A toy company needs a remote-controlled robot puppy for children from about five years old. It should behave like a small trained dog: drive across the floor, turn, sit, lie flat, do push-ups, speak and light its eyes. A child works it from the company's existing 38 kHz infrared handset, which may point at the puppy from any side. Children will also push it along by hand, bend its legs, and lift it by whatever sticks out. None of that may break it or leave a motor straining. A pose must hold with the motors off.

It is used on dry indoor floors. The parent changes the cells with an ordinary screwdriver, and no loose screw may be left lying about.

The maker is an injection moulder that assembles toys by hand with power screwdrivers and small hand presses. Its moulds can have at most two side slides.

| Item | Target or limit |
|---|---|
| Yearly volume | 100,000 |
| Size, standing | at most 250 mm long, 160 mm wide, 230 mm high |
| Mass with cells | at most 650 g |
| Supply | AA cells (IEC R6, up to 14.5 x 50.5 mm), 6 V |
| Driving speed, smooth floor | at least 0.15 m/s |
| Steering | turns on the spot |
| From belly on the floor to standing | at most 2 s |
| Pull on any part a child can grip | 70 N for 10 s |
| Leg or wheel forced by hand | gives way undamaged |
| Cell cover | opens only with a tool; its screw stays in it |

---

**What the tricks ask of the legs**

Rising from the belly is the hard move. At the 650 g limit the puppy weighs 6.4 N. If one pair of legs carries 60 % of that on an 84 mm leg, its axis needs 6.4 x 0.6 x 0.084 = 0.32 N m. Friction at the soles adds perhaps a tenth.

A child does worse. The 70 N pull at a hind paw makes 70 x 0.084 = 5.9 N m at the hip. No toy gearbox should carry that, so the drive must slip while shaft and sockets hold.

**Wheels for travel, legs for tricks**

Walking loses. Legs of 79 mm that swing 20 degrees each way gain 54 mm a cycle, so 0.15 m/s needs 2.8 cycles and about 220 degrees of swing a second. That is faster than a gearbox strong enough to lift the body. So the front paws hold driven wheels, the hind paws free rollers, and the legs only pose.

Sit, lie and push-up all move legs in pairs. Four separate leg drives would allow more, but there are 43 mm between the hubs inside the torso, and two gearboxes side by side take 47 mm. One gearbox therefore turns both front legs through a cross shaft, and an identical one, turned end for end, the hind legs. Both pairs of hubs stand 15 degrees off square, away from the middle, so that one design serves both.

The cells lie two above two between the gearboxes. Four abreast would need 58 mm plus walls, wider than the 63 mm torso allows. The track is 104 mm and the wheelbase 138 mm.

**A leg drive that holds, lifts and gives way**

A 130-size motor stalls at 3.6 mN m. A worm and three spur stages give 22 x 2.8 x 3 x 2.55 = 470 to 1. With 37 % passed by greased gearing, the peak is 0.0036 x 470 x 0.37 = 0.63 N m, about twice the need. I rate it at 0.4 N m for a second or two.

The worm should hold the pose. Its lead angle is 4.8 degrees, so a friction coefficient above 0.08 locks it; greased nylon on acetal can come close to that, so this is to be tested. A spur train would need a brake.

The last gear drives the shaft through eight ridges held shut by a 50 N spring. I estimate slip at 0.66 N m, about 8 N at a paw. That is barely above the motor's peak, so the clutch doesn't protect a stalled motor; the controller cuts it, with a resettable fuse behind. At slip the last teeth carry 0.66 / 0.0098 = 67 N, roughly 50 MPa at the pinion's root, so those two gears are glass-filled nylon. The others are acetal or plain nylon.

Because the clutch can slip, timing a move from the motor would lose the leg's angle. A bronze wiper on the shaft, on the leg's side of the clutch, reads it in 15 degree steps. Lugs on the hubs meet stops 5 degrees past the travel, so that no hand can wind up the wires.

**Wheels that fit in a paw**

A drive from the torso would turn the wheel whenever the leg swung. Instead a 12 x 10 x 15 mm motor lies in each forearm and drives a 23 mm wheel through 48 to 1. At 160 rpm that is 0.19 m/s.

The puppy steers by turning its front wheels against each other, which makes the hind rollers skid sideways. Hard acetal at a friction of 0.2 needs 0.2 x 3.2 x 138 / 104 = 0.85 N at each driven tyre, or 0.010 N m. Soft tyres behind, at 0.7, would need 3 N, more than the front tyres can grip. So the front has soft tyres and the rear bare acetal.

Three sprung pawls join each wheel to its gear. They slip at an estimated 0.035 to 0.07 N m, above the motor's 0.028, when a child turns a wheel. If the puppy is pushed along under its own weight, its front tyres skid before that, at about 0.013 N m.

The sole is a 45 mm rocker, at least 1.6 mm clear of the floor when standing. Once a paw tips more than 23 degrees toes up, the sole takes over from the tyre. The front paws already stand 12 degrees toes up, so the puppy drives only near its standing pose.

**Shells that survive pulling**

At 100,000 a year every plastic piece is injection moulded. Shells are ABS, with walls of 2 mm on torso and head, 1.8 mm on legs and 1.6 mm on paws, and 2.3 mm thread-forming screws. The torso parts at the leg axes, so finished leg pairs drop in from above and the hubs' flanges keep them there. The skull needs two slides, for the ear slots.

Ears and tail are TPU, which bends where ABS would snap. Two screws hold the tail and one each ear. The head's two shells trap the flange of a post, which two screws pull down through neck and collar.

The cross shaft is a 5.5 mm steel hexagon. Its weakest section is the 5 mm core at a circlip groove: with one leg twisted against the other, 5.9 N m gives 16 x 5900 / (pi x 125) = 240 MPa, close to the drawn bar's shear yield of about 250 MPa.

**Signals, cells and wires**

The infrared receiver looks up through a window in the crown. The head tips 20 degrees nose down, so the skull hides a low handset behind it; the window must be raised. Lamps behind a black visor light 24 dots for each eye. A 28 mm speaker sits in the chest.

All four motors starting at once take 2 x 1 + 2 x 0.35 = 2.7 A, and the electronics 0.3 A more. That leaves the 3 A switch and plug no margin, so the controller must stagger the starts.

Wheel leads run along a groove in each front hub, with a slack loop for the swing. A six-core loom with a plug at each end passes up through the neck post.

**Building and opening it**

Gearboxes and wheel drives are closed first. Wheel drives go into the front legs, and the legs onto the shafts. The lower torso takes contacts, switch, speaker and board, then both leg pairs. The head is built onto the upper torso, its loom is plugged in, and six screws from below close the body. The cell cover has two tabs and one M2.5 screw, kept in it by a washer.

**Check against the brief**

- Volume: not shown yet; the skull takes both slides allowed, and the toolmaker must count the other moulds'.
- Size: met; about 221 x 141 x 204 mm, against 250 x 160 x 230 mm.
- Mass: 530 g is the budget and a sum by groups gives about 580 g. Both are under 650 g; to be weighed.
- Supply: met; four R6 cells give 6 V, and the largest fit the 53.6 x 29.5 mm bay.
- Speed: 0.19 m/s by calculation; to be tested.
- Turning on the spot: to be tested, as it hangs on floor friction.
- Lying flat and push-ups: about 60 degrees, within the legs' travel; sitting is to be tested.
- Rising: at half the peak torque the legs turn at about 80 degrees a second, so about 60 degrees take 0.8 s; to be tested.
- 70 N pull: not met until hubs and stops are strengthened. The shaft suffers most when a hind paw is twisted against its held partner. At the heel, 93 mm from the hip, that is 6.5 N m and 265 MPa in the shaft's groove, past yield at the surface only. The full section gives way at pi x 125 x 250 / 12 = 8200 N mm, or 8.2 N m, so the short groove keeps no twist that shows at the legs. The hexagons in the acetal hubs take the same 6.5 N m, but are parallel over only 3 mm: 6500 / (7.6 x 3) = 285 MPa, far past acetal's 65 or so, so they need a longer grip or a metal insert. The other pulls are to be tested. A sideways one at a paw also bends the shaft, and a leg pulled on against its stop puts more than 500 N on the hubs' lugs, about 10 mm from the axis. On 3.4 x 3 mm of ABS rib that is about 50 MPa, past its yield, so lugs and ribs must grow.
- Forced leg or wheel: to be tested; the leg clutch has a narrow window above the motor's peak, and its spread must be worked out before release.
- Handset from any side: not met from low behind until window and receiver stand higher.
- Holding a pose: to be tested, as it hangs on the worm's friction.
- Cell cover: met; one screw shuts it, and a washer keeps that in the cover.

I accept some weak spots. Leg angles between the 15 degree steps are timed, and so is all driving, since the wheels have no encoder. Hind paws have a few degrees of play on their ankles. Nothing is sealed, which suits dry floors only.

design.py (build123d, millimetres) builds the pieces and their assembly, and ends with product, the parts list, where each made piece names the folder of its shop programs. Its other words: bodies: what moves as one, the first standing still; joins: how the copies of a body hold; joints: a tree, each at 0 in the pose drawn; couples: gears, screws, belts and cables; rolls: how it runs on the floor; cables: drawn only; order: each copy with the way it comes from, and how far; show: about six seconds of the product at work; along: threaded on before the wire is fixed; yearly: how many are made in a year; spec: the ratings, loads, sizes and flows of such a product; drives: what moves each axis. Part 1 of 3:

FILE: design.py
"""Stunt robot puppy: a remote-controlled toy dog with two driven leg pairs and two driven paw wheels."""

import math
from bisect import bisect
from functools import cache
from itertools import accumulate

from build123d import *


# ---------------------------------------------------------------- Skeleton
# Torso frame: x toward the nose, y to the dog's left, z up, origin on the seam midway between the leg axes.
AXIS_X = 41  # shoulder axis ahead of the origin, hip axis behind it
FRONT_AXLE = (71.5, -73)  # x, z of the wheel axles
HIND_AXLE = (-66, -80)  # x, z of the roller axles
HALF_TRACK = 52
WHEEL_D = 23
FRONT_LEAN = 15  # a leg's own x runs down from its axis and leans forward by this
HIND_LEAN = -20
HUB_LEAN = 15  # both pairs of hubs stand this far off square, away from the dog's middle, so that one gearbox serves both
TRAVEL = {"front": (-60, 90), "hind": (-90, 75)}  # forward from the standing pose; a hind paw then reaches the shoulder
HEAD_AT = (65.5, 80)  # x, z of the middle of the head's seam
HEAD_TILT = 17  # the head's own x, square to its seam, points down by this
PITCH = math.degrees(math.atan2(FRONT_AXLE[1] - HIND_AXLE[1], FRONT_AXLE[0] - HIND_AXLE[0]))  # nose down, all four paws on the floor

# ---------------------------------------------------------------- Skin
# Rows are (x, y0, y1, z0, z1, fullness above and below, height of the widest line).
WALL = 1.8  # legs and ears
SHELL_WALL = 2  # torso and head
DRAFT = 1.5
RELIEF = 0.7  # depth of the channels between the armour plates
TORSO = dict(rows=[(-69, -31.5, 31.5, -34.5, 35.5, (2.7, 2.9), 0), (-41, -31.5, 31.5, -36.5, 37, (2.7, 2.9), 0), (-31, -31.5, 31.5, -37, 37.5, (2.7, 2.9), 0),
                   (-21, -31.5, 31.5, -37.5, 36, (2.6, 2.9), 0), (-12, -31.5, 31.5, -37.5, 33, (2.6, 2.9), 0), (-2, -31.5, 31.5, -37.5, 31, (2.5, 2.9), 0),
                   (9, -31.5, 31.5, -37, 33.5, (2.4, 2.9), 0), (18, -31.5, 31.5, -36.5, 39, (2.3, 2.9), 0), (28, -31.5, 31.5, -36, 46, (2.3, 2.8), 0),
                   (41, -31.5, 31.5, -32.5, 49, (2.4, 2.7), 0), (77, -30, 30, -28, 46, (2.5, 2.7), 0)], start=23, end=27, count=44)
SEAM = (0, -38.5, 38.5, -40.5, 39, (2.1, 2.6), -2)
SKULL = dict(rows=[(-41.5, -37.3, 37.3, -39, 38.2, (2.1, 2.6), 0), SEAM], start=34, cap=(0.985, 2.05), count=24, draft=0)
FACE = dict(rows=[SEAM, (10, -37, 37, -40, 36, (2.1, 2.6), -2), (18, -35, 35, -39, 32.5, (2.1, 2.7), -2), (26, -32.4, 32.4, -36.7, 26.5, (2.1, 2.8), -2),
                  (32, -30, 30, -34, 20.8, (2.1, 2.8), -1), (55.5, -27.4, 27.4, -30.9, 17.8, (2.1, 2.8), 0)], end=17.5, cap=(0.88, 2.6), count=32, draft=0)
HEAD_FORM = dict(SKULL, rows=SKULL["rows"] + FACE["rows"][1:-1], count=36)  # both shells as one, without the muzzle
FRONT_LEG = dict(rows=[(-23, -23.5, 21, 32, 59.5, (2.1, 5), 36.5), (5, -24.5, 20.3, 32, 60, (2.1, 5), 37), (12, -24.7, 17.5, 32.5, 61, (2.2, 4.5), 39), (19, -24.7, 13.5, 34.5, 61.5, (2.3, 4), 42.5),
                       (26, -24.5, 10, 37.5, 62, (2.4, 3.4), 46.5), (32, -24, 7, 39.5, 62.5, (2.6, 3), 50), (35, -22, 5.7, 40, 62.8, 2.8, 51.3), (38, -23, 5, 40.5, 63, 2.8, 52),
                       (44, -22, 6, 40.5, 63, 2.8, 52),
                       (51, -19.3, 8.5, 41, 63, 2.8, 52), (57, -15, 11.3, 41, 63, 2.8, 52), (63, -10, 12.2, 41, 63, 2.8, 52), (68, -8.2, 12.2, 41, 63, 2.8, 52),
                       (74, -8.2, 12.2, 41, 63, 2.8, 52)], start=22, count=52)
HIND_LEG = dict(rows=[(-24.5, -22.8, 24.7, 32, 62.5, (2.1, 5), 36.5), (8, -23, 23.7, 32, 63.5, (2.1, 5), 37.5), (17, -22, 19.5, 33.5, 64, (2.2, 4.2), 41), (26, -21, 13.5, 36.5, 64, (2.4, 3.4), 46),
                      (34, -21, 7.5, 39.5, 64, (2.5, 3), 50), (40, -22, 4, 40, 64, (2.6, 2.8), 52), (45, -25.5, 1.5, 40, 64, 2.7, 52), (50, -29, -1.3, 40, 64, 2.7, 52),
                      (55, -30, -4.3, 40.5, 63.5, 2.7, 52), (60, -28.3, -4.4, 41, 63, 2.8, 52), (66, -24.5, -2, 41, 63, 2.8, 52), (73, -21.4, 1, 41, 63, 2.8, 52),
                      (88, -15, 7.4, 41, 63, 2.8, 52)], start=24, count=46)
EAR_TOP = 114.3  # an ear's own x runs down from here, its y is the torso's x, its z points outward
EAR = dict(rows=[(0, 29, 68.5, 30, 50.5, 2.3, 40), (28, 29, 66, 30, 50, 2.3, 40), (36, 30, 60, 30, 49, 2.3, 40), (43, 31, 56.5, 30, 48, 2.3, 40), (62.5, 31.5, 56, 30, 47, 2.3, 40)],
           start=19, end=14, count=34, bend=[(-1, -10.8), (10, -6.4), (22, -2.3), (40, 3), (64, 7)])
EAR_SHEAR = Matrix([[1, 0, 0, 0], [0, 1, 0, 0], [0, 0.22, 1, -10.5], [0, 0, 0, 1]])  # the rear edge lies closer to the skull than the front edge
# Paw frame: origin on the axle, x toward the toes, z up. Lobes (x, y, radius) in plan; levels (z, scale along x, scale across, shift along x).
PAW_LOBES = [(13.5, 0, 8.5), (8.6, 6.6, 9.4), (-5.5, 5.2, 13.2), (-10.8, 2.5, 11.5)]
PAW_LEVELS = [(-10.5, 0.58, 0.74, 1.6), (-8.5, 0.72, 0.86, 1.8), (-6, 0.84, 0.94, 1.8), (-2, 0.95, 0.99, 1.4), (2, 0.995, 1, 0.8), (6, 0.985, 0.985, 0.25), (10, 0.925, 0.925, -0.5), (13, 0.83, 0.83, -1.3),
              (15, 0.71, 0.71, -2.2), (17, 0.45, 0.45, -4)]
PAW_FALL = 0.14  # the top falls toward the toes
PAW_WALL = 1.6
# The sole is a rocker whose crown lies SOLE_LEAN toward the heel: standing, it clears the floor by 1.6 or more, and a wheel stays down from 15 degrees toes down to 23 toes up.
SOLE_R, SOLE_LEAN, SOLE_Z = 45, 4, -9.5


def section(x, y0, y1, z0, z1, n, mid, slope, side):
    """The outline across X at x: y0 to y1 wide at height mid, z0 to z1 high. Both halves lean in from mid by slope, the draft."""
    y, half, edges = (y0 + y1) / 2, (y1 - y0) / 2, []
    for high, power in zip((z1 - mid, z0 - mid), n):
        lean = min(slope * abs(high), 0.6 * half)
        turns = [k * math.pi / 200 for k in range(201)]
        rise = [abs(math.sin(t)) ** (2 / power) if 0 < k < 200 else 0 for k, t in enumerate(turns)]
        fine = [(x, y + (half - lean * r) * math.copysign(abs(math.cos(t)) ** (2 / power), math.cos(t)), mid + high * r) for t, r in zip(turns, rise)]
        run = [0, *accumulate(math.dist(a, b) for a, b in zip(fine, fine[1:]))]
        spots = [(bisect(run, s := run[-1] * k / 12) - 1, s) for k in range(1, 12)]
        points = [fine[0], *(Vector(fine[i]) + (Vector(fine[i + 1]) - Vector(fine[i])) * ((s - run[i]) / (run[i + 1] - run[i])) for i, s in spots), fine[-1]]
        ways = [Vector(0, -lean, way * high).normalized() * (run[-1] / 12) for way in (1, -1)]
        edges.append(Edge.make_spline(points, ways, parameters=list(range(13)), scale=False))
    return Wire([edges[side < 0], Edge.make_line((x, y0, mid), (x, y1, mid))] if side else edges)


def dome(row, depth, share=1, power=2):
    """Rows that close an end over depth, along that share of a superellipse's width."""
    def fall(f):
        return 1 - (1 - f**power) ** (1 / power)

    x, y0, y1, z0, z1, n, mid = row
    y = (y0 + y1) / 2
    return [(x + depth * fall(f * share) / fall(share), y + (y0 - y) * f, y + (y1 - y) * f, mid + (z0 - mid) * f, mid + (z1 - mid) * f, n, mid)
            for f in (0.06, 0.12, 0.2, 0.3, 0.4, 0.5, 0.6, 0.7, 0.8, 0.87, 0.93, 0.97, 0.99, 1)]


def fair(table, steps, s):
    """The row at run s on curves that pass through the rows of table and never overshoot them."""
    rates = [[(v - u) / h for u, v in zip(a, b)] for a, b, h in zip(table, table[1:], steps)]
    slopes = [rates[0], *([2 * p * q / (p + q) if p * q > 0 else 0 for p, q in zip(a, b)] for a, b in zip(rates, rates[1:])), rates[-1]]
    k = 0
    while k < len(steps) - 1 and s > steps[k]:
        s, k = s - steps[k], k + 1
    t, h = s / steps[k], steps[k]
    return [(1 + 2 * t) * (1 - t) ** 2 * a + t * (1 - t) ** 2 * h * p + t * t * (3 - 2 * t) * b + t * t * (t - 1) * h * q for a, b, p, q in zip(table[k], table[k + 1], slopes[k], slopes[k + 1])]


def along(table, x):
    """The faired row of a table at x, its first column."""
    return fair(table, [b[0] - a[0] for a, b in zip(table, table[1:])], x - table[0][0])


def laid(form, wall=0.0):
    """A form's rows at even steps, wall inside its skin. start and end are the depths of domed ends; the room inside runs 1 past an open end."""
    rows = [(*r[:5], r[5] if isinstance(r[5], tuple) else (r[5], r[5]), r[6]) for r in form["rows"]]
    near = [(rows[max(k - 1, 0)], rows[min(k + 1, len(rows) - 1)]) for k in range(len(rows))]
    steep = [[1 if k == 0 and "start" in form or k == len(rows) - 1 and "end" in form else math.hypot(1, (b[i] - a[i]) / (b[0] - a[0])) for i in range(5)] for k, (a, b) in enumerate(near)]
    rows = [(r[0], *(r[i] + wall * s[i] * (1 if i % 2 else -1) for i in range(1, 5)), *r[5:]) for r, s in zip(rows, steep)]
    for way, depth in ((1, form.get("start")), (-1, form.get("end"))):
        first, *rest = rows[::way]
        first = (first[0] + way * (wall if depth else -bool(wall)), *first[1:])
        rows = ((dome(first, way * (depth - wall), *form.get("cap", ())) if depth else [first]) + rest)[::way]
    table = [(*r[:5], *r[5], r[6]) for r in rows]
    steps = [math.hypot(b[0] - a[0], max(abs(v - u) for u, v in zip(a[1:5], b[1:5]))) for a, b in zip(table, table[1:])]
    table = [fair(table, steps, sum(steps) * i / (form["count"] - 1)) for i in range(form["count"])]
    lifts = [along(form["bend"], r[0])[1] if "bend" in form else 0 for r in table]
    return [(*r[:3], r[3] + up, r[4] + up, (r[5], r[6]), r[7] + up) for r, up in zip(table, lifts)]


def body(form, wall=0.0, side=0):
    """A smooth solid through a form's rows, or with wall the room inside it. side 1 or -1 gives what lies above or below the widest line; a room then reaches 1 past it."""
    rows = [(*r[:6], r[6] - side * bool(wall)) for r in laid(form, wall)]
    near = [(rows[max(k - 1, 0)], rows[min(k + 1, len(rows) - 1)]) for k in range(len(rows))]
    steep = [min(math.hypot(1, max(abs(b[1] - a[1]), abs(b[2] - a[2])) / (b[0] - a[0])), 4) for a, b in near]
    return Solid.make_loft([section(*r, math.tan(math.radians(form.get("draft", DRAFT))) * s, side) for r, s in zip(rows, steep)])


def paw_body(wall=0.0):
    """The half of a paw at +y, lofted through its lobed outlines; with wall the room inside, which reaches 1 past the parting."""
    def reach(turn):
        hits = [(x * math.cos(turn) + y * math.sin(turn), r * r - (x * math.sin(turn) - y * math.cos(turn)) ** 2) for x, y, r in PAW_LOBES]
        return max(to + math.sqrt(left) for to, left in hits if left > 0)

    turns = [math.pi * k / 30 for k in range(31)]
    low, high = PAW_LEVELS[0][0], PAW_LEVELS[-1][0]
    wires = []
    for k in range(17):
        z, long, wide, shift = along(PAW_LEVELS, low + (high - low) * (1 - math.cos(math.pi * (k + 2) / 20) / math.cos(math.pi / 10)) / 2)
        z += wall * (low + high - 2 * z) / (high - low)
        points = [Vector(shift + (reach(t) - wall) * long * math.cos(t), (reach(t) - wall) * wide * math.sin(t) - bool(wall) * math.cos(t) ** 8, z) for t in turns]
        fall = PAW_FALL * max(z + 2, 0) ** 2 / (high + 2) ** 2
        points = [p - Vector(0, 0, fall * (p.X + 6)) for p in points]
        step = (points[1] - points[0]).length
        wires.append(Wire([Edge.make_spline(points, [Vector(-0.06, way, 0.06 * fall) * step for way in (1, -1)], parameters=list(range(31)), scale=False), Edge.make_line(points[-1], points[0])]))
    return Solid.make_loft(wires)


def leg_place(x, lean):
    """A right leg's frame in the torso: x down the leg, y forward, z outward. A left leg is its mirror image in the same frame."""
    return Location(Plane((x, 0, 0), x_dir=(math.sin(math.radians(lean)), 0, -math.cos(math.radians(lean))), z_dir=(0, -1, 0)))


STANCE = Pos(0, 0, WHEEL_D / 2 - (Rot(0, PITCH, 0) * Pos(HIND_AXLE[0], 0, HIND_AXLE[1])).position.Z) * Rot(0, PITCH, 0)
HEAD = Pos(HEAD_AT[0], 0, HEAD_AT[1]) * Rot(0, HEAD_TILT, 0)
FRONT, HIND = leg_place(AXIS_X, FRONT_LEAN), leg_place(-AXIS_X, HIND_LEAN)
EARS = Pos(0, 0, EAR_TOP) * leg_place(0, 0)
FRONT_PAW = Pos(FRONT_AXLE[0], 0, FRONT_AXLE[1]) * Rot(0, -FRONT_LEAN, 0)
HIND_PAW = Pos(HIND_AXLE[0], 0, HIND_AXLE[1]) * Rot(0, -PITCH, 0)

# ---------------------------------------------------------------- Bosses and wells for 2.3 mm thread-forming screws
PILOT_D, CLEAR_D, BOSS_D, WELL_D, WELL_OUT_D = 1.8, 2.6, 4.6, 5.2, 7.6
WELL_FLOOR = 1.6
PILOT_DEPTH = 7.6
PC_PILOT_D = 2  # polycarbonate cracks round a tighter one
SMALL_PILOT_D = 1.3  # for the 1.7 mm screws
PIN_DRAFT = 0.6
PIN_D = 2  # gear pins
ALONG_X = Plane.YZ.location  # turns a feature that is built along z so that it runs along x
ACROSS = Plane.XZ.location  # turns it so that it runs along -y
LOW = (Align.CENTER, Align.CENTER, Align.MIN)
HIGH = (Align.CENTER, Align.CENTER, Align.MAX)


def rod(x, y, z0, z1, d):
    return Solid.make_cylinder(d / 2, abs(z1 - z0), Plane((x, y, min(z0, z1))))


def post(x, y, z0, z1, d, draft=PIN_DRAFT):
    """A round post of diameter d at z0, which widens toward z1."""
    return Solid.make_cone(d / 2, d / 2 + abs(z1 - z0) * math.tan(math.radians(draft)), abs(z1 - z0), Plane((x, y, z0), x_dir=(0.6, 0.8, 0), z_dir=(0, 0, z1 - z0)))


def block(x0, x1, y0, y1, z0, z1):
    return Solid.make_box(abs(x1 - x0), abs(y1 - y0), abs(z1 - z0), Plane((min(x0, x1), min(y0, y1), min(z0, z1))))


def rib(x0, x1, y0, y1, z0, z1, draft=PIN_DRAFT, radius=0.0):
    """A block of that size at z0, which widens toward z1; radius rounds its upright corners."""
    with BuildPart() as piece:
        for z, grow in ((z0, 0), (z1, abs(z1 - z0) * math.tan(math.radians(draft)))):
            with BuildSketch(Plane(((x0 + x1) / 2, (y0 + y1) / 2, z))):
                size = abs(x1 - x0) + 2 * grow, abs(y1 - y0) + 2 * grow
                RectangleRounded(*size, radius + grow) if radius else Rectangle(*size)
        loft(ruled=True)
    return piece.part


def prism(points, z0, z1):
    return Solid.extrude(Face(Wire.make_polygon([(x, y, z0) for x, y in points])), (0, 0, z1 - z0))


def both_sides(points):
    """An outline from the half of it that lies at +y."""
    return points + [(x, -y) for x, y in reversed(points) if y]


def polar(centre, r, angle):
    return centre[0] + r * math.cos(math.radians(angle)), centre[1] + r * math.sin(math.radians(angle))


def bearing(a, b):
    return math.degrees(math.atan2(b[1] - a[1], b[0] - a[0]))


def sector(r, first, last, z0, z1):
    """A slice of a disc, anticlockwise from the angle first to last."""
    rim = [(*polar((0, 0), r, angle), z0) for angle in (first, (first + last) / 2, last)]
    return Solid.extrude(Face(Wire([Edge.make_three_point_arc(*rim), Edge.make_line(rim[2], (0, 0, z0)), Edge.make_line((0, 0, z0), rim[0])])), (0, 0, z1 - z0))


def lead_in(x, y, z, way, d, size=0.3):
    """The chamfer at the mouth z of a hole that runs on in direction way."""
    return post(x, y, z + way * size, z - way * 0.1, d, 45)


def pilot(x, y, z, way, depth=PILOT_DEPTH, d=PILOT_D):
    """A cored hole, d across at half its depth."""
    return [post(x, y, z + way * depth, z - way * 0.1, d - depth * math.tan(math.radians(PIN_DRAFT))), lead_in(x, y, z, way, d, 0.3)]


def pin_seat(x, y, z, way, depth, grip=2.6):
    """A hole that holds a pin over the length grip at its bottom, and opens toward its mouth."""
    lead = [post(x, y, z + way * (depth - grip), z - way * 0.1, PIN_D + 0.06)] if depth > grip else []
    return [rod(x, y, z - way * 0.1, z + way * depth, PIN_D + 0.04), *lead, lead_in(x, y, z, way, PIN_D + 0.1, 0.2)]


def well_wall(x, y, joint, mouth):
    """The tube round a screw well, whose mouth lies below the joint; its end takes the other shell's boss."""
    return post(x, y, joint + 1, mouth, WELL_OUT_D)


def well(x, y, joint, mouth, seat=BOSS_D + 0.2):
    return [post(x, y, joint - WELL_FLOOR, mouth, WELL_D), rod(x, y, joint - 2, joint + 0.5, CLEAR_D), post(x, y, joint, joint + 1.1, seat, 12)]


def clipped(features, clip):
    """Features, cut back to what of them lies inside the body clip."""
    with BuildPart() as kept:
        add(features)
        add(clip, mode=Mode.INTERSECT)
    return kept.part


def outside_of(cutters, floor):
    """What of the cutters lies outside a body: shallow recesses that follow the skin."""
    with BuildPart() as kept:
        add(cutters)
        add(floor, mode=Mode.SUBTRACT)
    return kept.part


def mirrored(piece, plane):
    """The piece for the dog's other side."""
    with BuildPart() as other:
        add(piece)
        mirror(about=plane, mode=Mode.REPLACE)
    return other.part


# ---------------------------------------------------------------- Torso
LIP_H = 0.8  # the lower shell's lip stands in a rebate of the upper one
LIP_SET, REBATE_SET = 1.15, 1.08
HUB_SEAT_D = 14
SEAT_Y = 28  # inner face of the hub seats
FLANGE_R, STOP_R, STOP_Y, STOP_HALF, STOP_BEYOND = 8.5, 12.3, 24.1, 40, 5  # each hub's flange, and its stop lug: reach, inner face, half its angle, degrees past the travel
TORSO_SCREWS = [(x, side * y) for x, y in ((-22, 20.5), (12, 20.5), (63.2, 17.8)) for side in (-1, 1)]  # one pair in the chest
TORSO_JOINT = -2  # height at which wells and bosses meet
NECK_X = 51
NECK_SLOPE = 0.38  # deck, collar and neck fall toward the chest by this
DECK_Z = 28  # at NECK_X
COLLAR_H, COLLAR_WALL = 11, 1.5
TURRET_D, LEDGE_D = 39.6, 42.6  # it stands inside collar and neck, and its ledge carries both
TURRET_Z = DECK_Z + COLLAR_H + 1.2
POST_X, POST_W, POST_L, POST_FOOT = 54, 8.4, 22, 36.4  # the post that holds the head: middle, width, length, underside
POST_SCREW_Y = 7.9
LOOM_W, LOOM_L = 3.9, 9.9  # the slot that the head loom's plug (3.2 x 9.25) passes
CHEST_X, CHEST_W, CHEST_TOP, CHEST_BOTTOM = 77.6, 20, 16, -14  # the raised breastplate
KEEL_BACK, KEEL_W = 47, 17  # the raised strip that runs on from it under the chest
CHEST_HOLE_D = 10
SPEAKER_X, SPEAKER_D, SPEAKER_RIM = 70.5, 28, 1.1  # front face of the 28 mm speaker
SOUND_HOLES = [(74.2, y) for y in (-5.2, -2.6, 0, 2.6, 5.2)]  # under the breastplate
TAIL_X, TAIL_FOOT, TAIL_W, TAIL_T = -57.3, 29.5, 13.2, 6.3  # the tail's root: middle, underside, width, thickness
TAIL_SCREW_Y = 2.9
STRIPE = [(24, 24.3), (8, 24), (-7, 23), (-21, 21.7), (-35, 21.7), (-47, 21.7), (-56, 19.5), (-62, 13), (-65, 0)]  # the groove along the back, in plan
CREASE = [(36, 27.2), (24, 27.1), (8, 26.6), (-7, 25.4), (-16, 24.2)]  # the fine line under it, from the collar to the waist
BACK_PANEL = [(28, 17), (13, 17), (-0.5, 9)]  # the raised saddle
GROOVE_DEPTH, PANEL_H = 0.4, 0.7
# Bay for four IEC R6 (AA) cells, 14.5 x 50.5 at most, two above two
BAY_X, BAY_Y, BAY_TOP, BAY_FOOT, BAY_WALL = 26.8, 14.75, -4.5, -31.2, 1.4
CELL_Y, CELL_LOW, CELL_PITCH = 7.3, -26.4, 14.6
COVER_BACK, COVER_FRONT, COVER_Y, COVER_R, COVER_SEAT, COVER_WALL = -38, 30.5, 23.7, 9, -29, 1.6
COVER_SCREW_X, NUT_T = -33, 2
NUT_TOP = COVER_SEAT + WELL_FLOOR + NUT_T
RETAINER_D, RETAINER_T = 4.5, 0.5  # the washer that keeps the cover's screw in it
COVER_SCREW_Z = COVER_SEAT - RETAINER_T - 0.1 - WELL_FLOOR
TAB_Y, TAB_W, TAB_Z, TAB_T, TAB_OUT = 7, 5, -33.6, 1.2, 2.2  # the cover's two tabs
CONTACT_L, CONTACT_W, CONTACT_T, CONTACT_TAB = 24, 9.4, 0.3, 3
RAIL_H, DIMPLE_D, DIMPLE_H = 1.1, 3, 0.35  # a contact's dimple lies 0.45 to 0.75 behind its rails; an R6 cell's pip stands 1 or more
RIBBON_W, RIBBON_T, RIBBON_TAIL = 8, 0.1, 4.5
SWITCH_X, SWITCH_Z, SWITCH_HOLES, SWITCH_TRAVEL = 41, -27, 15, 3  # slide switch with an SS12F15 frame, in the belly
BOARD_Z, BOARD_T, BOARD_L, BOARD_W = 1.8, 1.2, 51, 36  # main board
BOARD_SCREWS = [(-13.2, 3.8), (13.5, 3.8)]  # between the motors, where a driver reaches them
BOARD_POSTS = [(-22, 11.5), (-23, -10), (23.5, 11.5), (23.5, -11.5), (-3, -10.5), (0, 10.5)]
MOUNT_U, MOUNT_Y, MOUNT_Z, MOUNT_T = 14.5, 16.5, -4.6, 2.6  # gearbox tabs: outward of the axis, across, underside, thickness
MOUNTS = [(end * (AXIS_X + MOUNT_U), side * MOUNT_Y) for end in (1, -1) for side in (-1, 1)]


def slope_plane(z, x=NECK_X):
    """The slanting plane that lies at height z on the neck's axis, with its origin at x."""
    return Plane((x, 0, z - NECK_SLOPE * (x - NECK_X)), x_dir=(1, 0, -NECK_SLOPE), z_dir=(NECK_SLOPE, 0, 1))


def above_slope(z):
    return slope_plane(z).location * block(-45, 45, -45, 45, 0, 60)


def seam_outline(inset, z0, z1):
    """The torso's outline at the seam, inset, as a slab."""
    rows = laid(TORSO, inset)
    points = [(r[0], r[2], z0) for r in rows] + [(r[0], r[1], z0) for r in reversed(rows)]
    return Solid.extrude(Face(Wire([Edge.make_spline(points, periodic=True)])), (0, 0, z1 - z0))


def upper_body(wall=0.0, side=1):
    """The upper torso with its deck, turret and breastplate, wall inside the skin."""
    with BuildPart() as upper:
        add(body(TORSO, wall, side))
        add(above_slope(DECK_Z - 1.07 * wall), mode=Mode.SUBTRACT)
        add(post(NECK_X, 0, TURRET_Z + 9, 12, TURRET_D - 2 * wall - 0.3) - above_slope(TURRET_Z - 1.07 * wall))
        add(post(NECK_X, 0, TURRET_Z + 6, 12, LEDGE_D - 2 * wall - 0.2) - above_slope(DECK_Z + COLLAR_H - COLLAR_WALL - 1.07 * wall))
        add(breastplate(CHEST_TOP, wall))
    return upper.part


def breastplate(z, wall):
    """The half of the breastplate between the seam and z."""
    way = math.copysign(1, z)
    plate = rib(64, CHEST_X - wall - 0.05 * abs(z), wall + 0.05 * abs(z) - CHEST_W / 2, CHEST_W / 2 - wall - 0.05 * abs(z), z - way * wall, -way * 0.95 * bool(wall), math.degrees(math.atan(0.05)), 3.5 - wall)
    return plate if z > 0 else plate - ACROSS * prism([(CHEST_X + 0.5 - 1.1 * wall, -6.5), (CHEST_X - 4.5 - 1.1 * wall, -17), (85, -17), (85, -6.5)], -15, 15)


def seam_features(way):
    """Hub seats and the speaker's cradle, for the shell above (1) or below (-1) the seam."""
    seats = [rib(end * AXIS_X - 9, end * AXIS_X + 9, side * (SEAT_Y + 0.1), side * 31, 0, way * 24) for end in (-1, 1) for side in (-1, 1)]
    return [*seats, rib(SPEAKER_X - SPEAKER_RIM - 1.3, SPEAKER_X + 1.5, -19, 19, 0, way * 42)]


def seam_bores():
    return [*(ACROSS * rod(end * AXIS_X, 0, side * 26, side * 34, HUB_SEAT_D) for end in (-1, 1) for side in (-1, 1)),
            ALONG_X * rod(0, 0, SPEAKER_X - SPEAKER_RIM - 0.1, SPEAKER_X + 0.1, SPEAKER_D + 0.2),
            ALONG_X * rod(0, 0, SPEAKER_X - 4, SPEAKER_X + 1.75, SPEAKER_D - 3.4),
            ALONG_X * rod(0, 0, CHEST_X - 4, CHEST_X + 1, CHEST_HOLE_D)]


def oval(x, y, width, length, z0, z1, draft=PIN_DRAFT):
    """A post with round ends, width along x and length along y at z0, which widens toward z1."""
    return rib(x - width / 2, x + width / 2, y - length / 2, y + length / 2, z0, z1, draft, min(width, length) / 2 - 0.4)


def loom_way(z0, z1, grow=0.0):
    return rib(POST_X - LOOM_W / 2 - grow, POST_X + LOOM_W / 2 + grow, -LOOM_L / 2 - grow, LOOM_L / 2 + grow, z0, z1, radius=0.6 + grow)


def tail_screw_seat():
    """A flat seat for the heads of the tail's screws, sunk into the sloping rump"""
    return oval(TAIL_X, 0, WELL_D, 2 * TAIL_SCREW_Y + WELL_D, TAIL_FOOT - WELL_FLOOR, 20)


def back_grooves():
    """The stripe round the back and the crease under it, in plan."""
    with BuildPart() as grooves:
        with BuildSketch(Plane.XY.offset(10)):
            for grow, mode in ((1.1, Mode.ADD), (-1.1, Mode.SUBTRACT)):
                with BuildLine():
                    edge = Spline(*both_sides([(x - grow * 0.6 * (x < -55), y + grow * bool(y)) for x, y in [(37 - grow, 24.3), *STRIPE]]))
                    Line(edge @ 1, edge @ 0)
                make_face(mode=mode)
            for side in (-1, 1):
                with BuildLine():
                    edges = [Spline(*((x, side * (y + grow)) for x, y in CREASE)) for grow in (-0.25, 0.25)]
                    Line(edges[0] @ 0, edges[1] @ 0)
                    Line(edges[0] @ 1, edges[1] @ 1)
                make_face()
        extrude(amount=35)
    return grooves.part


def make_upper_torso():
    with BuildPart() as socket:  # the cone that the tail stands in
        with BuildSketch(Plane((TAIL_X + 3.5, 0, 19))):
            Ellipse(10.5, 14)
        with BuildSketch(Plane((TAIL_X + 0.3, 0, 35), x_dir=(1, 0, 0.62), z_dir=(-0.62, 0, 1))):
            Ellipse(6.2, 9)
        loft()
    inside = [*seam_features(1), *(post(x, y, TORSO_JOINT, 40, BOSS_D) for x, y in TORSO_SCREWS),
              oval(POST_X, 0, POST_W + 2.8, POST_L + 2.8, POST_FOOT - WELL_FLOOR, 44), oval(TAIL_X, 0, TAIL_T + 1, TAIL_W + 2.6, TAIL_FOOT - WELL_FLOOR, 36)]
    with BuildPart() as shell:
        add(upper_body())
        add(outside_of(back_grooves(), body(TORSO, GROOVE_DEPTH, 1)), mode=Mode.SUBTRACT)
        add([socket.part, clipped(prism(both_sides(BACK_PANEL), 20, 45) - above_slope(DECK_Z - 0.1), body(TORSO, -PANEL_H, 1))])
        add(outside_of(upper_body(SHELL_WALL), inside), mode=Mode.SUBTRACT)
        add(seam_outline(REBATE_SET, -1, LIP_H + 0.15) - [block(x - 10, x + 10, -35, 35, -2, 3) for x in (-AXIS_X, AXIS_X, CHEST_X - 3)], mode=Mode.SUBTRACT)
        add([post(x, y, TORSO_JOINT, 2, BOSS_D) for x, y in TORSO_SCREWS])
        add(seam_bores(), mode=Mode.SUBTRACT)
        add([oval(POST_X, 0, POST_W + 0.2, POST_L + 0.2, POST_FOOT, 46), oval(TAIL_X, 0, TAIL_T + 0.2, TAIL_W + 0.2, TAIL_FOOT, 42)], mode=Mode.SUBTRACT)
        add([loom_way(33, 38), tail_screw_seat(), *(rod(TAIL_X, side * TAIL_SCREW_Y, 26, 31, CLEAR_D) for side in (-1, 1)),
             *(rod(POST_X, side * POST_SCREW_Y, 33, 38, CLEAR_D) for side in (-1, 1))], mode=Mode.SUBTRACT)
        add([hole for x, y in TORSO_SCREWS for hole in pilot(x, y, TORSO_JOINT, 1)], mode=Mode.SUBTRACT)
    return shell.part


def lower_body(wall=0.0):
    with BuildPart() as lower:
        add(body(TORSO, wall, -1))
        add(breastplate(CHEST_BOTTOM, wall))
    return lower.part


def cover_outline(grow, top):
    return rib(COVER_BACK - grow, COVER_FRONT + grow, -COVER_Y - grow, COVER_Y + grow, top, -42, 1, COVER_R + grow)


def bay(grow=0.0):
    return rib(-BAY_X - grow, BAY_X + grow, -BAY_Y - grow, BAY_Y + grow, BAY_TOP + grow, COVER_SEAT + 0.5 if grow else BAY_FOOT - 0.5)


def tab_windows():
    return [block(COVER_FRONT - 0.2, COVER_FRONT + TAB_OUT + 0.4, side * TAB_Y - TAB_W / 2 - 0.3, side * TAB_Y + TAB_W / 2 + 0.3, TAB_Z - 0.15, COVER_SEAT + 3) for side in (-1, 1)]


def contact_rails():
    """Rails on the bay's end walls, less the slots that the contacts are pushed into."""
    inner, outer, middle = CONTACT_L / 2 - CONTACT_W, CONTACT_L / 2, CELL_LOW + CONTACT_W / 2
    with BuildPart() as rails:
        for end in (-1, 1):
            add([rib(end * (BAY_X - RAIL_H), end * (BAY_X + 0.6), side * (outer - 0.9), side * (BAY_Y + 0.6), BAY_FOOT, BAY_TOP + 0.3, 0.5) for side in (-1, 1)])
            add(rib(end * (BAY_X - RAIL_H), end * (BAY_X + 0.6), -inner - 0.9, inner + 0.9, BAY_FOOT if end < 0 else middle, BAY_TOP + 0.3, 0.5))
            top = BAY_TOP + 1 if end > 0 else CELL_LOW + (CELL_PITCH + CONTACT_L) / 2  # the roof stops the single contacts, the slots' ends the upright bridges
            add([block(end * (BAY_X - CONTACT_T + 0.02), end * (BAY_X + 1), side * inner, side * outer, BAY_FOOT - 1, top) for side in (-1, 1)], mode=Mode.SUBTRACT)
    return rails.part


def leg_stops(name, end):
    """Two ribs under each hub, which its lug meets just past the travel, so that no hand can wind a leg round and tear its wires."""
    back, forward = (90 + end * HUB_LEAN + angle + way * (STOP_HALF + STOP_BEYOND) for angle, way in zip(TRAVEL[name], (-1, 1)))
    swept = Pos(end * AXIS_X, 0, 0) * ACROSS * (sector(STOP_R + 3, back, forward, -35, 35) + rod(0, 0, -35, 35, 2 * FLANGE_R + 0.8))
    spans = [(FLANGE_R + 0.5, STOP_R + 0.3), (-6.4, -2.2)]  # outward of the axis
    return [rib(end * (AXIS_X + a), end * (AXIS_X + b), side * STOP_Y, side * 31, 0.5, -30) - swept for a, b in spans for side in (-1, 1)]


def make_lower_torso():
    inside = [*seam_features(-1), cover_outline(WALL, COVER_SEAT + WELL_FLOOR), bay(BAY_WALL), post(COVER_SCREW_X, 0, NUT_TOP - 0.1, COVER_SEAT, 8.4),
              *leg_stops("front", 1), *leg_stops("hind", -1),
              *(post(x, y, MOUNT_Z, -34, BOSS_D) for x, y in MOUNTS), *(post(SWITCH_X, side * SWITCH_HOLES / 2, SWITCH_Z, -34, 3.8) for side in (-1, 1))]
    with BuildPart() as shell:
        add(lower_body())
        add(clipped(rib(KEEL_BACK, CHEST_X - 3, -KEEL_W / 2, KEEL_W / 2, -40, -8), body(TORSO, -PANEL_H, -1)))
        add(seam_outline(LIP_SET, -0.6, LIP_H) - [block(x - 10.2, x + 10.2, -35, 35, -2, 3) for x in (-AXIS_X, AXIS_X, CHEST_X - 3)])
        add(outside_of(lower_body(SHELL_WALL), inside), mode=Mode.SUBTRACT)
        add(clipped([well_wall(x, y, TORSO_JOINT, -38) for x, y in TORSO_SCREWS], body(TORSO, SHELL_WALL / 2)))
        add([rib(x - 3.2, x + 3.2, math.copysign(BAY_Y + 0.8, y), 0.93 * y, BAY_TOP + 1, COVER_SEAT + 0.5) for x, y in TORSO_SCREWS if x < BAY_X])  # ties the wells to the bay
        add([post(x, y, BOARD_Z, BAY_TOP + 1, BOSS_D) for x, y in BOARD_SCREWS] + [post(x, y, BOARD_Z, BAY_TOP + 1, 2.6) for x, y in BOARD_POSTS])
        add([cover_outline(0.2, COVER_SEAT), *tab_windows()], mode=Mode.SUBTRACT)
        add(rib(-BAY_X - 1.55, BAY_X + 1.55, -BAY_Y - 1.55, BAY_Y + 1.55, BAY_FOOT, COVER_SEAT + 0.5))  # the bay's rim
        add(bay() - contact_rails(), mode=Mode.SUBTRACT)
        add(seam_bores(), mode=Mode.SUBTRACT)
        add([cut for x, y in TORSO_SCREWS for cut in well(x, y, TORSO_JOINT, -40)], mode=Mode.SUBTRACT)
        add([hole for x, y in MOUNTS for hole in pilot(x, y, MOUNT_Z, -1, 10)] + [hole for x, y in BOARD_SCREWS for hole in pilot(x, y, BOARD_Z, -1, 5.4)], mode=Mode.SUBTRACT)
        add([hole for side in (-1, 1) for hole in pilot(SWITCH_X, side * SWITCH_HOLES / 2, SWITCH_Z, -1, 4.2, SMALL_PILOT_D)], mode=Mode.SUBTRACT)
        add([block(SWITCH_X - 2, SWITCH_X + 2, -3.5, 3.5, -36, -28), *(rod(x, y, CHEST_BOTTOM - 1, CHEST_BOTTOM + 7, 1.5) for x, y in SOUND_HOLES)], mode=Mode.SUBTRACT)
        add([block(BAY_X - 0.9, BAY_X + 0.1, side * CELL_Y - CONTACT_TAB / 2 - 0.2, side * CELL_Y + CONTACT_TAB / 2 + 0.2, BAY_TOP - 0.2, 0) for side in (-1, 1)], mode=Mode.SUBTRACT)
        with BuildSketch(Plane((COVER_SCREW_X, 0, COVER_SEAT + WELL_FLOOR))):  # well for an ISO 4032 M2.5 nut; the hip gearbox's foot holds the nut down
            RegularPolygon(2.58, 6, major_radius=False, rotation=30)
        extrude(amount=5, taper=-PIN_DRAFT, mode=Mode.SUBTRACT)
        add(rod(COVER_SCREW_X, 0, COVER_SEAT - 1, COVER_SEAT + 2, 2.9), mode=Mode.SUBTRACT)
    return shell.part


def make_belly_cover():
    inside = [post(COVER_SCREW_X, 0, COVER_SEAT + 1, -40, 8), *(rib(-18, 18, side * CELL_Y - 0.6, side * CELL_Y + 0.6, CELL_LOW - 7.35, -39) for side in (-1, 1))]
    with BuildPart() as cover:
        add(body(TORSO, 0, -1))
        add(rib(COVER_BACK, COVER_FRONT, -COVER_Y, COVER_Y, -42, COVER_SEAT, 0.1, COVER_R), mode=Mode.INTERSECT)
        add(outside_of(body(TORSO, COVER_WALL, -1), inside), mode=Mode.SUBTRACT)
        for side in (-1, 1):
            add([block(COVER_FRONT - 2.5, COVER_FRONT + TAB_OUT, side * TAB_Y - TAB_W / 2, side * TAB_Y + TAB_W / 2, TAB_Z, TAB_Z + TAB_T),
                 block(COVER_FRONT - 2.5, COVER_FRONT + 0.05, side * TAB_Y - TAB_W / 2, side * TAB_Y + TAB_W / 2, TAB_Z - 0.9, TAB_Z)])
        add([post(COVER_SCREW_X, 0, COVER_SCREW_Z, -40, 5.5), rod(COVER_SCREW_X, 0, COVER_SEAT - 3, COVER_SEAT + 1, 2.8),
             rod(COVER_SCREW_X, 0, COVER_SCREW_Z + WELL_FLOOR, COVER_SEAT + 1, RETAINER_D + 0.3)], mode=Mode.SUBTRACT)
    return cover.part


def make_chest_piece():
    """A dark dome on a spool, which the two torso shells close round; along its own z, from the breastplate's face."""
    with BuildPart() as piece:
        with BuildSketch(Plane.XZ):
            with BuildLine():
                Polyline((8.3, 1.1), (8.3, 0.3), (CHEST_HOLE_D / 2 - 0.1, 0.05), (CHEST_HOLE_D / 2 - 0.1, -2.45), (6, -2.55), (6, -3.6), (3.6, -3.8), (3.5, 1.2), (0, 1.2), (0, 2.8))
                TangentArc((0, 2.8), (8.3, 1.1), tangent=(1, 0))
            make_face()
        revolve(axis=Axis.Z)
    return piece.part


TAIL_PATH = [(-60.8, 3.4, 38.3), (-64, 3.9, 42), (-70, 5.2, 46.3), (-79, 7, 48.7), (-87, 7.7, 50), (-92.5, 5.7, 52.3), (-95.7, 0, 54.8)]  # middle of one strand
TAIL_D = 5.4
TAIL_ROOT = [(TAIL_X, TAIL_FOOT, 0), (TAIL_X, 32.5, 0), (-58.6, 35.6, 30), (-61, 38.6, 40), (-64.5, 42.4, 46)]  # x, z, lean


def make_tail():
    with BuildPart() as tail:
        for k, (x, z, lean) in enumerate(TAIL_ROOT):
            with BuildSketch(Pos(x, 0, z) * Rot(0, -lean, 0)):
                RectangleRounded(TAIL_T - 0.1 * max(k - 1, 0), TAIL_W + 0.35 * max(k - 2, 0), 2.8)
        loft(ruled=True)
        with BuildLine() as strand:
            Spline(*TAIL_PATH, *((x, -y, z) for x, y, z in reversed(TAIL_PATH[:-1])))
        with BuildSketch(Plane(strand.line @ 0, z_dir=strand.line % 0)):
            Circle(TAIL_D / 2)
        sweep(path=strand.line)
        add([hole for side in (-1, 1) for hole in pilot(TAIL_X, side * TAIL_SCREW_Y, TAIL_FOOT, 1, 6.9, 1.6)], mode=Mode.SUBTRACT)
    return tail.part


COLLAR_GAP = 0.4  # under its foot, so that the head's load goes through the ledge and not through the thin skirt
COLLAR_ROWS = [(COLLAR_GAP, 18, 75.3, 27.3), (4, 20.4, 75.3, 26.7), (8, 24.3, 75, 25.1), (COLLAR_H, 28, 74.5, 23.4)]  # height over the deck, back, front, half width
NECK_D = 44.4


def collar_body(wall=0.0):
    stretch = math.hypot(1, NECK_SLOPE)
    with BuildPart() as ring:
        for high, back, front, half in COLLAR_ROWS:
            with BuildSketch(slope_plane(DECK_Z + high - wall * (1 if high > COLLAR_GAP else 0.2), (back + front) / 2 + wall * 0.05)):
                Ellipse(((front - back) / 2 - wall * 0.95) * stretch, half - wall * 0.9)
        loft()
    return ring.part


def make_collar():
    with BuildPart() as collar:
        add(collar_body())
        add([collar_body(COLLAR_WALL), post(NECK_X, 0, 55, 20, TURRET_D + 0.1)], mode=Mode.SUBTRACT)
    return collar.part


def make_neck():
    """A ring that stands on the collar and cradles the head."""
    with BuildPart() as neck:
        add(post(NECK_X, 0, 62, 26, NECK_D - 0.5))
        add(above_slope(DECK_Z + COLLAR_H), mode=Mode.INTERSECT)
        add([post(NECK_X, 0, 63, 25, TURRET_D + 0.2), HEAD * body(HEAD_FORM, -0.08)], mode=Mode.SUBTRACT)
    return neck.part


POST_SEAT, POST_TOP = -36.2, -34  # the flange, in the head's frame


def make_neck_post():
    """Its flange lies inside the head; two screws from inside the torso pull head, neck and collar down."""
    with BuildPart() as flange:
        add(rib(POST_X - 6.5, POST_X + 6.5, -POST_L / 2 - 1, POST_L / 2 + 1, 55, 38, 1, 4))
        add(HEAD * block(-20, 20, -20, 20, POST_SEAT, POST_TOP + 1), mode=Mode.INTERSECT)
    with BuildPart() as piece:
        add([flange.part, oval(POST_X, 0, POST_W, POST_L, POST_FOOT, 52)])
        add(HEAD * block(-20, 20, -20, 20, POST_TOP, -15), mode=Mode.SUBTRACT)
        add([loom_way(POST_FOOT - 0.1, 55), *(hole for side in (-1, 1) for hole in pilot(POST_X, side * POST_SCREW_Y, POST_FOOT, 1))], mode=Mode.SUBTRACT)
    return piece.part


# ---------------------------------------------------------------- Head, in its own frame: x square to the seam, z up along it
HEAD_SCREWS = [(side * y, z) for y, z in ((26, 4), (17, -18)) for side in (-1, 1)]  # y, z; from behind
HEAD_JOINT = 14  # wells and bosses meet this far ahead of the seam
VISOR_BACK = [(11, 42), (7.5, 36.3), (4.5, 33), (3.2, 27), (4.4, 20.5), (8.5, 14), (15, 10), (23, 8)]  # x, z of its rear edge
VISOR_FOOT = [(42, 9.3), (31, 9.5), (26, 11.3), (20, 14.2), (10, 17.2), (0, 18.2)]  # y, z of its lower edge
VISOR_FRONT = [(22, 35), (26.6, 30.5), (31, 26), (34.1, 20), (35.9, 10), (36.1, 0)]  # x, y of that edge
VISOR_SUNK, VISOR_PROUD = 0.8, 0.7
VISOR_LEDGE, BRIDGE_W = 3.6, 10.6
EYE_Y, EYE_Z, EYE_SLANT, LENS_BACK = 14.8, 26, -0.28, 7.7
DOT_PITCH, DOT_SIZE = (2.6, 1.8), (2, 1.3)
EYE_DOTS = [(column, row) for column in range(6) for row in range(5) if (column, row) not in ((0, 0), (0, 4), (5, 0), (5, 4), (4, 1), (4, 2))]
EYE_SCREWS = [(0, 21.8), (0, 27.2)]  # y, z
VISOR_BOSS_X, EYE_BOARD_X, EYE_BOARD_T = 13, -3, 1.2
NOSE_Z, NOSE_SEAT = 8.2, 46.8
NOSE = dict(rows=[(NOSE_SEAT - 2, -10.2, 10.2, 2.2, 14.4, (2.6, 2), 8.2), (55.6, -10, 10, 2.4, 14.2, (2.6, 2), 8.2)], end=6, cap=(1, 2.3), count=16, draft=0)
NOSE_SHEAR = Matrix([[1, 0, -0.3, 0.3 * NOSE_Z], [0, 1, 0, 0], [0, 0, 1, 0], [0, 0, 0, 1]])  # its front leans back with the muzzle
CROWN_X, CROWN_W, CROWN_TOP, CROWN_WING = -2, 8, 38.7, 34.5  # the square window over the receiver
MIC_Z, MIC_X = 30, -21.5  # seat of the 6 mm microphone
TONGUE_X, TONGUE_Z, TONGUE_T, TONGUE_W, EAR_SCREW_Y = -16, 18.5, 2.8, 7.6, 22.5  # each ear's tongue, screwed inside the skull


def head_outline(inset, x0, x1):
    _, y0, y1, z0, z1, n, mid = SEAM
    return Solid.extrude(Face(section(x0, y0 + inset, y1 - inset, z0 + inset, z1 - inset, n, mid, 0, 0)), (x1 - x0, 0, 0))


def seam_windows():
    """The neck post's hole and the crown window, which both head shells share."""
    return [HEAD.inverse() * oval(POST_X, 0, POST_W + 0.5, POST_L + 0.5, 34, 50, 1), block(CROWN_X - CROWN_W / 2 - 0.1, CROWN_X + CROWN_W / 2 + 0.1, -CROWN_W / 2 - 0.1, CROWN_W / 2 + 0.1, 32, 42)]


def post_floor(way):
    """A flat floor in each head shell, which the neck post's flange bears on; the neck hides its sink."""
    return ALONG_X * rib(-POST_L, POST_L, -43, POST_SEAT - 0.06, -way * 2, way * 30)


def tongue_slot(side, reach=40):
    return ACROSS * rib(TONGUE_X - TONGUE_T / 2 - 0.12, TONGUE_X + TONGUE_T / 2 + 0.12, TONGUE_Z - TONGUE_W / 2 - 0.12, TONGUE_Z + TONGUE_W / 2 + 0.12, -side * (EAR_SCREW_Y + 2.6), -side * reach)


def make_skull():
    inside = [post_floor(-1), *(ALONG_X * post(side * EAR_SCREW_Y, TONGUE_Z, TONGUE_X - TONGUE_T / 2, -40, BOSS_D) for side in (-1, 1)),
              *(ALONG_X * rib(side * (EAR_SCREW_Y - y), side * (EAR_SCREW_Y + y + out), TONGUE_Z - z, TONGUE_Z + z + up, TONGUE_X - TONGUE_T / 2 - 0.15, -40)
                for side in (-1, 1) for y, z, out, up in ((0.7, 1.3, 10, 0), (0.8, 0.8, 0, 12))),  # webs from each ear's boss to the wall
              *(ALONG_X * rib(side * 4.3, side * 7.4, CROWN_WING - 1.3, 40, 0, -25) for side in (-1, 1)),
              ALONG_X * (post(0, MIC_Z, MIC_X + 3, -40, 8.2) + rib(-2, 2, MIC_Z + 3, 40, MIC_X + 3, -40) - post(0, MIC_Z, -41, MIC_X + 4, 4.2))]
    with BuildPart() as shell:
        add([body(SKULL), head_outline(LIP_SET, -0.4, LIP_H)])
        add(outside_of(body(SKULL, SHELL_WALL), inside), mode=Mode.SUBTRACT)
        add(clipped([ALONG_X * well_wall(y, z, HEAD_JOINT, -42) for y, z in HEAD_SCREWS], body(HEAD_FORM, SHELL_WALL / 2)))
        add([ALONG_X * cut for y, z in HEAD_SCREWS for cut in well(y, z, HEAD_JOINT, -44)], mode=Mode.SUBTRACT)
        add([ALONG_X * hole for side in (-1, 1) for hole in pilot(side * EAR_SCREW_Y, TONGUE_Z, TONGUE_X - TONGUE_T / 2, -1, 6.4)], mode=Mode.SUBTRACT)
        add([*seam_windows(), tongue_slot(-1), tongue_slot(1), block(CROWN_X - CROWN_W / 2 - 0.1, 2, -6.2, 6.2, CROWN_WING - 0.05, CROWN_WING + 1.25)], mode=Mode.SUBTRACT)
        add([ALONG_X * rod(0, MIC_Z, MIC_X, MIC_X + 4, 6.1), ALONG_X * rod(0, MIC_Z + 1, -36, MIC_X, 2)], mode=Mode.SUBTRACT)
    return shell.part


def visor_side(gap, reach):
    """What lies ahead of the visor's rear edge, in a side view."""
    with BuildSketch() as side:
        with BuildLine():
            edge = Spline(*((x - gap, z - gap) for x, z in VISOR_BACK))
            Polyline(edge @ 1, (reach, (edge @ 1).Y), (reach, (edge @ 0).Y), edge @ 0)
        make_face()
    return side.face()


def visor_outline(gap):
    """What lies ahead of the visor's rear edge and above its lower edge."""
    with BuildPart() as outline:
        with BuildSketch(Plane.XZ):
            add(visor_side(gap, 45))
        extrude(amount=41, both=True)
        with BuildSketch(Plane.YZ):
            with BuildLine():
                edge = Spline(*((y, z - gap) for y, z in VISOR_FOOT), *((-y, z - gap) for y, z in reversed(VISOR_FOOT[:-1])))
                Polyline(edge @ 1, (-42, 45), (42, 45), edge @ 0)
            make_face()
        extrude(amount=46, mode=Mode.INTERSECT)
    return outline.part


def eye_openings(gap):
    """The face is open behind the visor, but for a ledge all round and a bridge between the eyes."""
    return visor_outline(gap - VISOR_LEDGE) - ALONG_X * rib(gap - BRIDGE_W / 2, BRIDGE_W / 2 - gap, 0, 50, 47, 0)


def visor_plan(gap):
    """What lies behind the visor's lower edge, seen from above."""
    with BuildPart() as plan:
        with BuildSketch():
            with BuildLine():
                edge = Spline(*both_sides([(x + gap, y) for x, y in VISOR_FRONT]))
                Polyline(edge @ 1, (12, -42), (0, -42), (0, 42), (12, 42), edge @ 0)
            make_face()
        extrude(amount=45)
    return plan.part

def eye_window(gap):
    corners = [(-8.2, -3.4), (-6.2, -5), (6.2, -5), (8.2, -3.4), (8.2, 3.4), (6.2, 5), (-6.2, 5), (-8.2, 3.4)]
    return Solid.make_loft([Wire.make_polygon([(x, EYE_Y + y + grow * y / abs(y), EYE_Z + EYE_SLANT * y + z + grow * z / abs(z)) for y, z in corners])
                            for x, grow in ((1.5, gap + 0.3), (40, gap - 0.3))], ruled=True)


@cache
def face_rows():
    return laid(dict(FACE, count=150))


def face_x(y, z):
    """How far ahead of the seam the brow lies at y, z."""
    return max(x for x, _, half, _, top, (n, _), mid in face_rows() if abs(y / half) ** n + abs((z - mid) / (top - mid)) ** n < 1)


def eye_dots(side, gap):
    """Pins of DOT_SIZE at the skin, which taper toward the front."""
    places = [((column - 2.5) * DOT_PITCH[0], (row - 2) * DOT_PITCH[1]) for column, row in EYE_DOTS]
    places = [(EYE_Y + y, EYE_Z + EYE_SLANT * y + z) for y, z in places]
    return [Solid.make_loft([Wire([Edge.make_ellipse(DOT_SIZE[0] / 2 + gap - 0.012 * run, DOT_SIZE[1] / 2 + gap - 0.012 * run, Plane.YZ.offset(face_x(y, z) + run)).moved(Pos(0, side * y, z))])
                             for run in (-6, 4.5)], ruled=True) for y, z in places]


def eye_column(size, x0, x1):
    (_, low), (_, high) = EYE_SCREWS
    return ALONG_X * oval(0, (low + high) / 2, size, high - low + size, x0, x1)


def nose_outline(gap, x0):
    _, y0, y1, z0, z1, n, mid = NOSE["rows"][0]
    return Solid.make_loft([section(x, y0 - grow, y1 + grow, z0 - grow, z1 + grow, n, mid, 0, 0) for x, grow in ((x0, gap), (60, gap + 0.15))])


def make_face_shell():
    inside = [post_floor(1), *(ALONG_X * post(y, z, HEAD_JOINT, 50, BOSS_D) for y, z in HEAD_SCREWS), nose_outline(1.5, NOSE_SEAT - WELL_FLOOR)]
    with BuildPart() as shell:
        add(body(FACE))
        add(outside_of(visor_outline(0.15), body(FACE, VISOR_SUNK)), mode=Mode.SUBTRACT)
        add(outside_of(body(FACE, SHELL_WALL), inside), mode=Mode.SUBTRACT)
        add([head_outline(REBATE_SET, -1, LIP_H + 0.15), *seam_windows(), eye_column(BOSS_D + 0.5, VISOR_BOSS_X, 40)], mode=Mode.SUBTRACT)
        add(eye_openings(0), mode=Mode.SUBTRACT)
        add([nose_outline(0.15, NOSE_SEAT), ALONG_X * rod(0, NOSE_Z, NOSE_SEAT - 3, NOSE_SEAT + 1, CLEAR_D)], mode=Mode.SUBTRACT)
        add([ALONG_X * hole for y, z in HEAD_SCREWS for hole in pilot(y, z, HEAD_JOINT, 1, 10)], mode=Mode.SUBTRACT)
    return shell.part


def make_visor():
    with BuildPart() as visor:
        add(body(FACE, -VISOR_PROUD))
        add(visor_outline(0), mode=Mode.INTERSECT)
        add(outside_of(body(FACE, VISOR_SUNK - 0.04), eye_column(BOSS_D, VISOR_BOSS_X, 40)), mode=Mode.SUBTRACT)
        add(visor_plan(0), mode=Mode.INTERSECT)
        add([*eye_dots(-1, 0.04), *eye_dots(1, 0.04)], mode=Mode.SUBTRACT)
        add([ALONG_X * hole for y, z in EYE_SCREWS for hole in pilot(y, z, VISOR_BOSS_X, 1, 9, PC_PILOT_D)], mode=Mode.SUBTRACT)
    return visor.part


@cache
def make_left_eye_lens():
    """A cup behind the visor, whose pins stand in the eye's dots."""
    with BuildPart() as lens:
        add(eye_window(0))
        add(body(FACE, VISOR_SUNK), mode=Mode.INTERSECT)
        add(clipped(eye_dots(1, 0), body(FACE, -VISOR_PROUD)))
        add([eye_window(-1.45) & body(FACE, SHELL_WALL + 0.3), block(-5, LENS_BACK, -40, 40, 0, 45)], mode=Mode.SUBTRACT)
    return lens.part


def make_right_eye_lens():
    return mirrored(make_left_eye_lens(), Plane.XZ)


def make_eye_baffle():
    """Carries the eye board and bears on the inside of the face, so that the board's screws draw the visor into its seat."""
    with BuildPart() as baffle:
        add([eye_column(BOSS_D + 0.6, VISOR_BOSS_X - 0.2, EYE_BOARD_X), ALONG_X * rib(-24.8, 24.8, 15.1, 16.5, 22, EYE_BOARD_X, 0.5), ALONG_X * rib(-0.6, 0.6, 16, 21, VISOR_BOSS_X - 0.2, EYE_BOARD_X)])
        add([ALONG_X * rib(side * 23.6, side * 25, 15.3, 22.5, 19, EYE_BOARD_X, 0.5) for side in (-1, 1)])
        add([ALONG_X * rib(side * 2.8, side * 4.2, 15.1, 17.6, 33, EYE_BOARD_X, 0.5) for side in (-1, 1)])
        add([ALONG_X * rib(-3, 3, 30.7, 32.2, 15.6, EYE_BOARD_X, 0.5), ALONG_X * rib(-0.6, 0.6, 29, 31, VISOR_BOSS_X - 0.3, EYE_BOARD_X)])
        add(body(FACE, SHELL_WALL + 0.04) + block(EYE_BOARD_X, 0, -27, 27, 0, 33), mode=Mode.INTERSECT)
        add([ALONG_X * post(y, z, EYE_BOARD_X - 1, VISOR_BOSS_X, CLEAR_D - 0.1) for y, z in EYE_SCREWS], mode=Mode.SUBTRACT)
    return baffle.part


def nose_body(wall=0.0):
    return body(NOSE, wall).transform_geometry(NOSE_SHEAR)


def make_nose():
    with BuildPart() as nose:
        add(nose_body())
        add(block(40, NOSE_SEAT, -12, 12, 0, 17), mode=Mode.SUBTRACT)
        add(outside_of(nose_body(1.5), [ALONG_X * post(0, NOSE_Z, NOSE_SEAT - 1, 60, BOSS_D), ALONG_X * rib(-1.2, 1.2, 0, 17, NOSE_SEAT + 1, 60)]), mode=Mode.SUBTRACT)
        add([ALONG_X * hole for hole in pilot(0, NOSE_Z, NOSE_SEAT, 1, 7.2)], mode=Mode.SUBTRACT)
    return nose.part


def make_crown_insert():
    with BuildPart() as insert:
        with Locations((CROWN_X, 0, CROWN_WING)):
            Box(CROWN_W, 12, 1.2, align=LOW)  # its wings slide into the skull
        add(rib(CROWN_X - CROWN_W / 2 + 0.1, CROWN_X + CROWN_W / 2 - 0.1, 0.1 - CROWN_W / 2, CROWN_W / 2 - 0.1, CROWN_TOP, CROWN_WING + 1, 1))
        chamfer(insert.edges().group_by(Axis.Z)[-1], 0.3)
        add(rib(CROWN_X - 2.6, CROWN_X + 2.6, -2.6, 2.6, CROWN_TOP - 1.5, CROWN_WING - 0.1, 1), mode=Mode.SUBTRACT)  # the receiver's pocket
    return insert.part


def ear_body(wall=0.0):
    return body(EAR, wall, 1).transform_geometry(EAR_SHEAR)


def ear_tongue_place():
    """The head's frame as the right ear sees it."""
    return EARS.inverse() * HEAD


@cache
def make_right_ear():
    tongue = ear_tongue_place() * ACROSS * rib(TONGUE_X - TONGUE_T / 2 + 0.05, TONGUE_X + TONGUE_T / 2 - 0.05, TONGUE_Z - TONGUE_W / 2, TONGUE_Z + TONGUE_W / 2, EAR_SCREW_Y - 4, 60)
    with BuildPart() as ear:
        add(ear_body())
        add(ear_body(WALL), mode=Mode.SUBTRACT)
        add(tongue - (tongue - ear_body(WALL / 2)).solids().sort_by(Axis.Z)[-1])
        add(ear_tongue_place() * ALONG_X * rod(-EAR_SCREW_Y, TONGUE_Z, TONGUE_X - 3, TONGUE_X + 3, CLEAR_D), mode=Mode.SUBTRACT)
    return ear.part


def make_left_ear():
    return mirrored(make_right_ear(), Plane.XY)


def make_touch_foil():
    with BuildPart() as foil:
        add(block(24, 36, -8, 8, -45, -20))
        add(body(FACE, SHELL_WALL + 0.04), mode=Mode.INTERSECT)
        add(body(FACE, SHELL_WALL + 0.24), mode=Mode.SUBTRACT)
    return foil.part


# ---------------------------------------------------------------- Legs, in their own frames; z counts outward from the dog's middle
HUB_END, HUB_FLATS, HUB_D = 42.2, 10, HUB_SEAT_D - 0.2  # the hub's spigot in the inner shell
HUB_BOSS_END, WEB_REACH = 49.4, 25  # of the inner shell's boss for the hub's screw, and of the webs round it
WIRE_WAY_R, WIRE_WAY_W = 5, 2.2  # floor and width of the hub's open groove for the wheel motor's lead
PLUG_WINDOW = (2.7, 6.4, -2.35, 2.35)  # in the floor of a front leg's socket, for that lead's plug (3.2 x 4.25)
ANKLE = (-19.9, 2, 11.3, 8)  # the paw's opening: back, front, half width, corner radius
ANKLE_END, ARCH_R = 6.5, WHEEL_D / 2 + 1.2  # the leg's end in the paw, and its arch over the wheel
HEEL = [(-25, 9.6), (-18, 9.6), (-14, 16), (-25, 16)]  # x, z of what is left off the heel's top, where it would thin out against the leg
ANKLE_PEG = (-13, 10, 4)  # x, z, diameter, in the paw's frame
ARCH_PEG = polar((0, 0), ARCH_R - ANKLE_PEG[2] / 2 - 0.05, 108)  # the arch rests on it, so that the toes can't rise
LEDGE_FRONT, LEDGE_T = -17, 1.2  # the ledge in the heel lies under the leg's end, so that the toes can't drop
HIND_CUFF = [(86, -23.5), (82.5, -16), (76.5, -14.5), (69, 3)]  # x, y at which the relief ends, inside the paw: below it the ankle fills the paw's opening
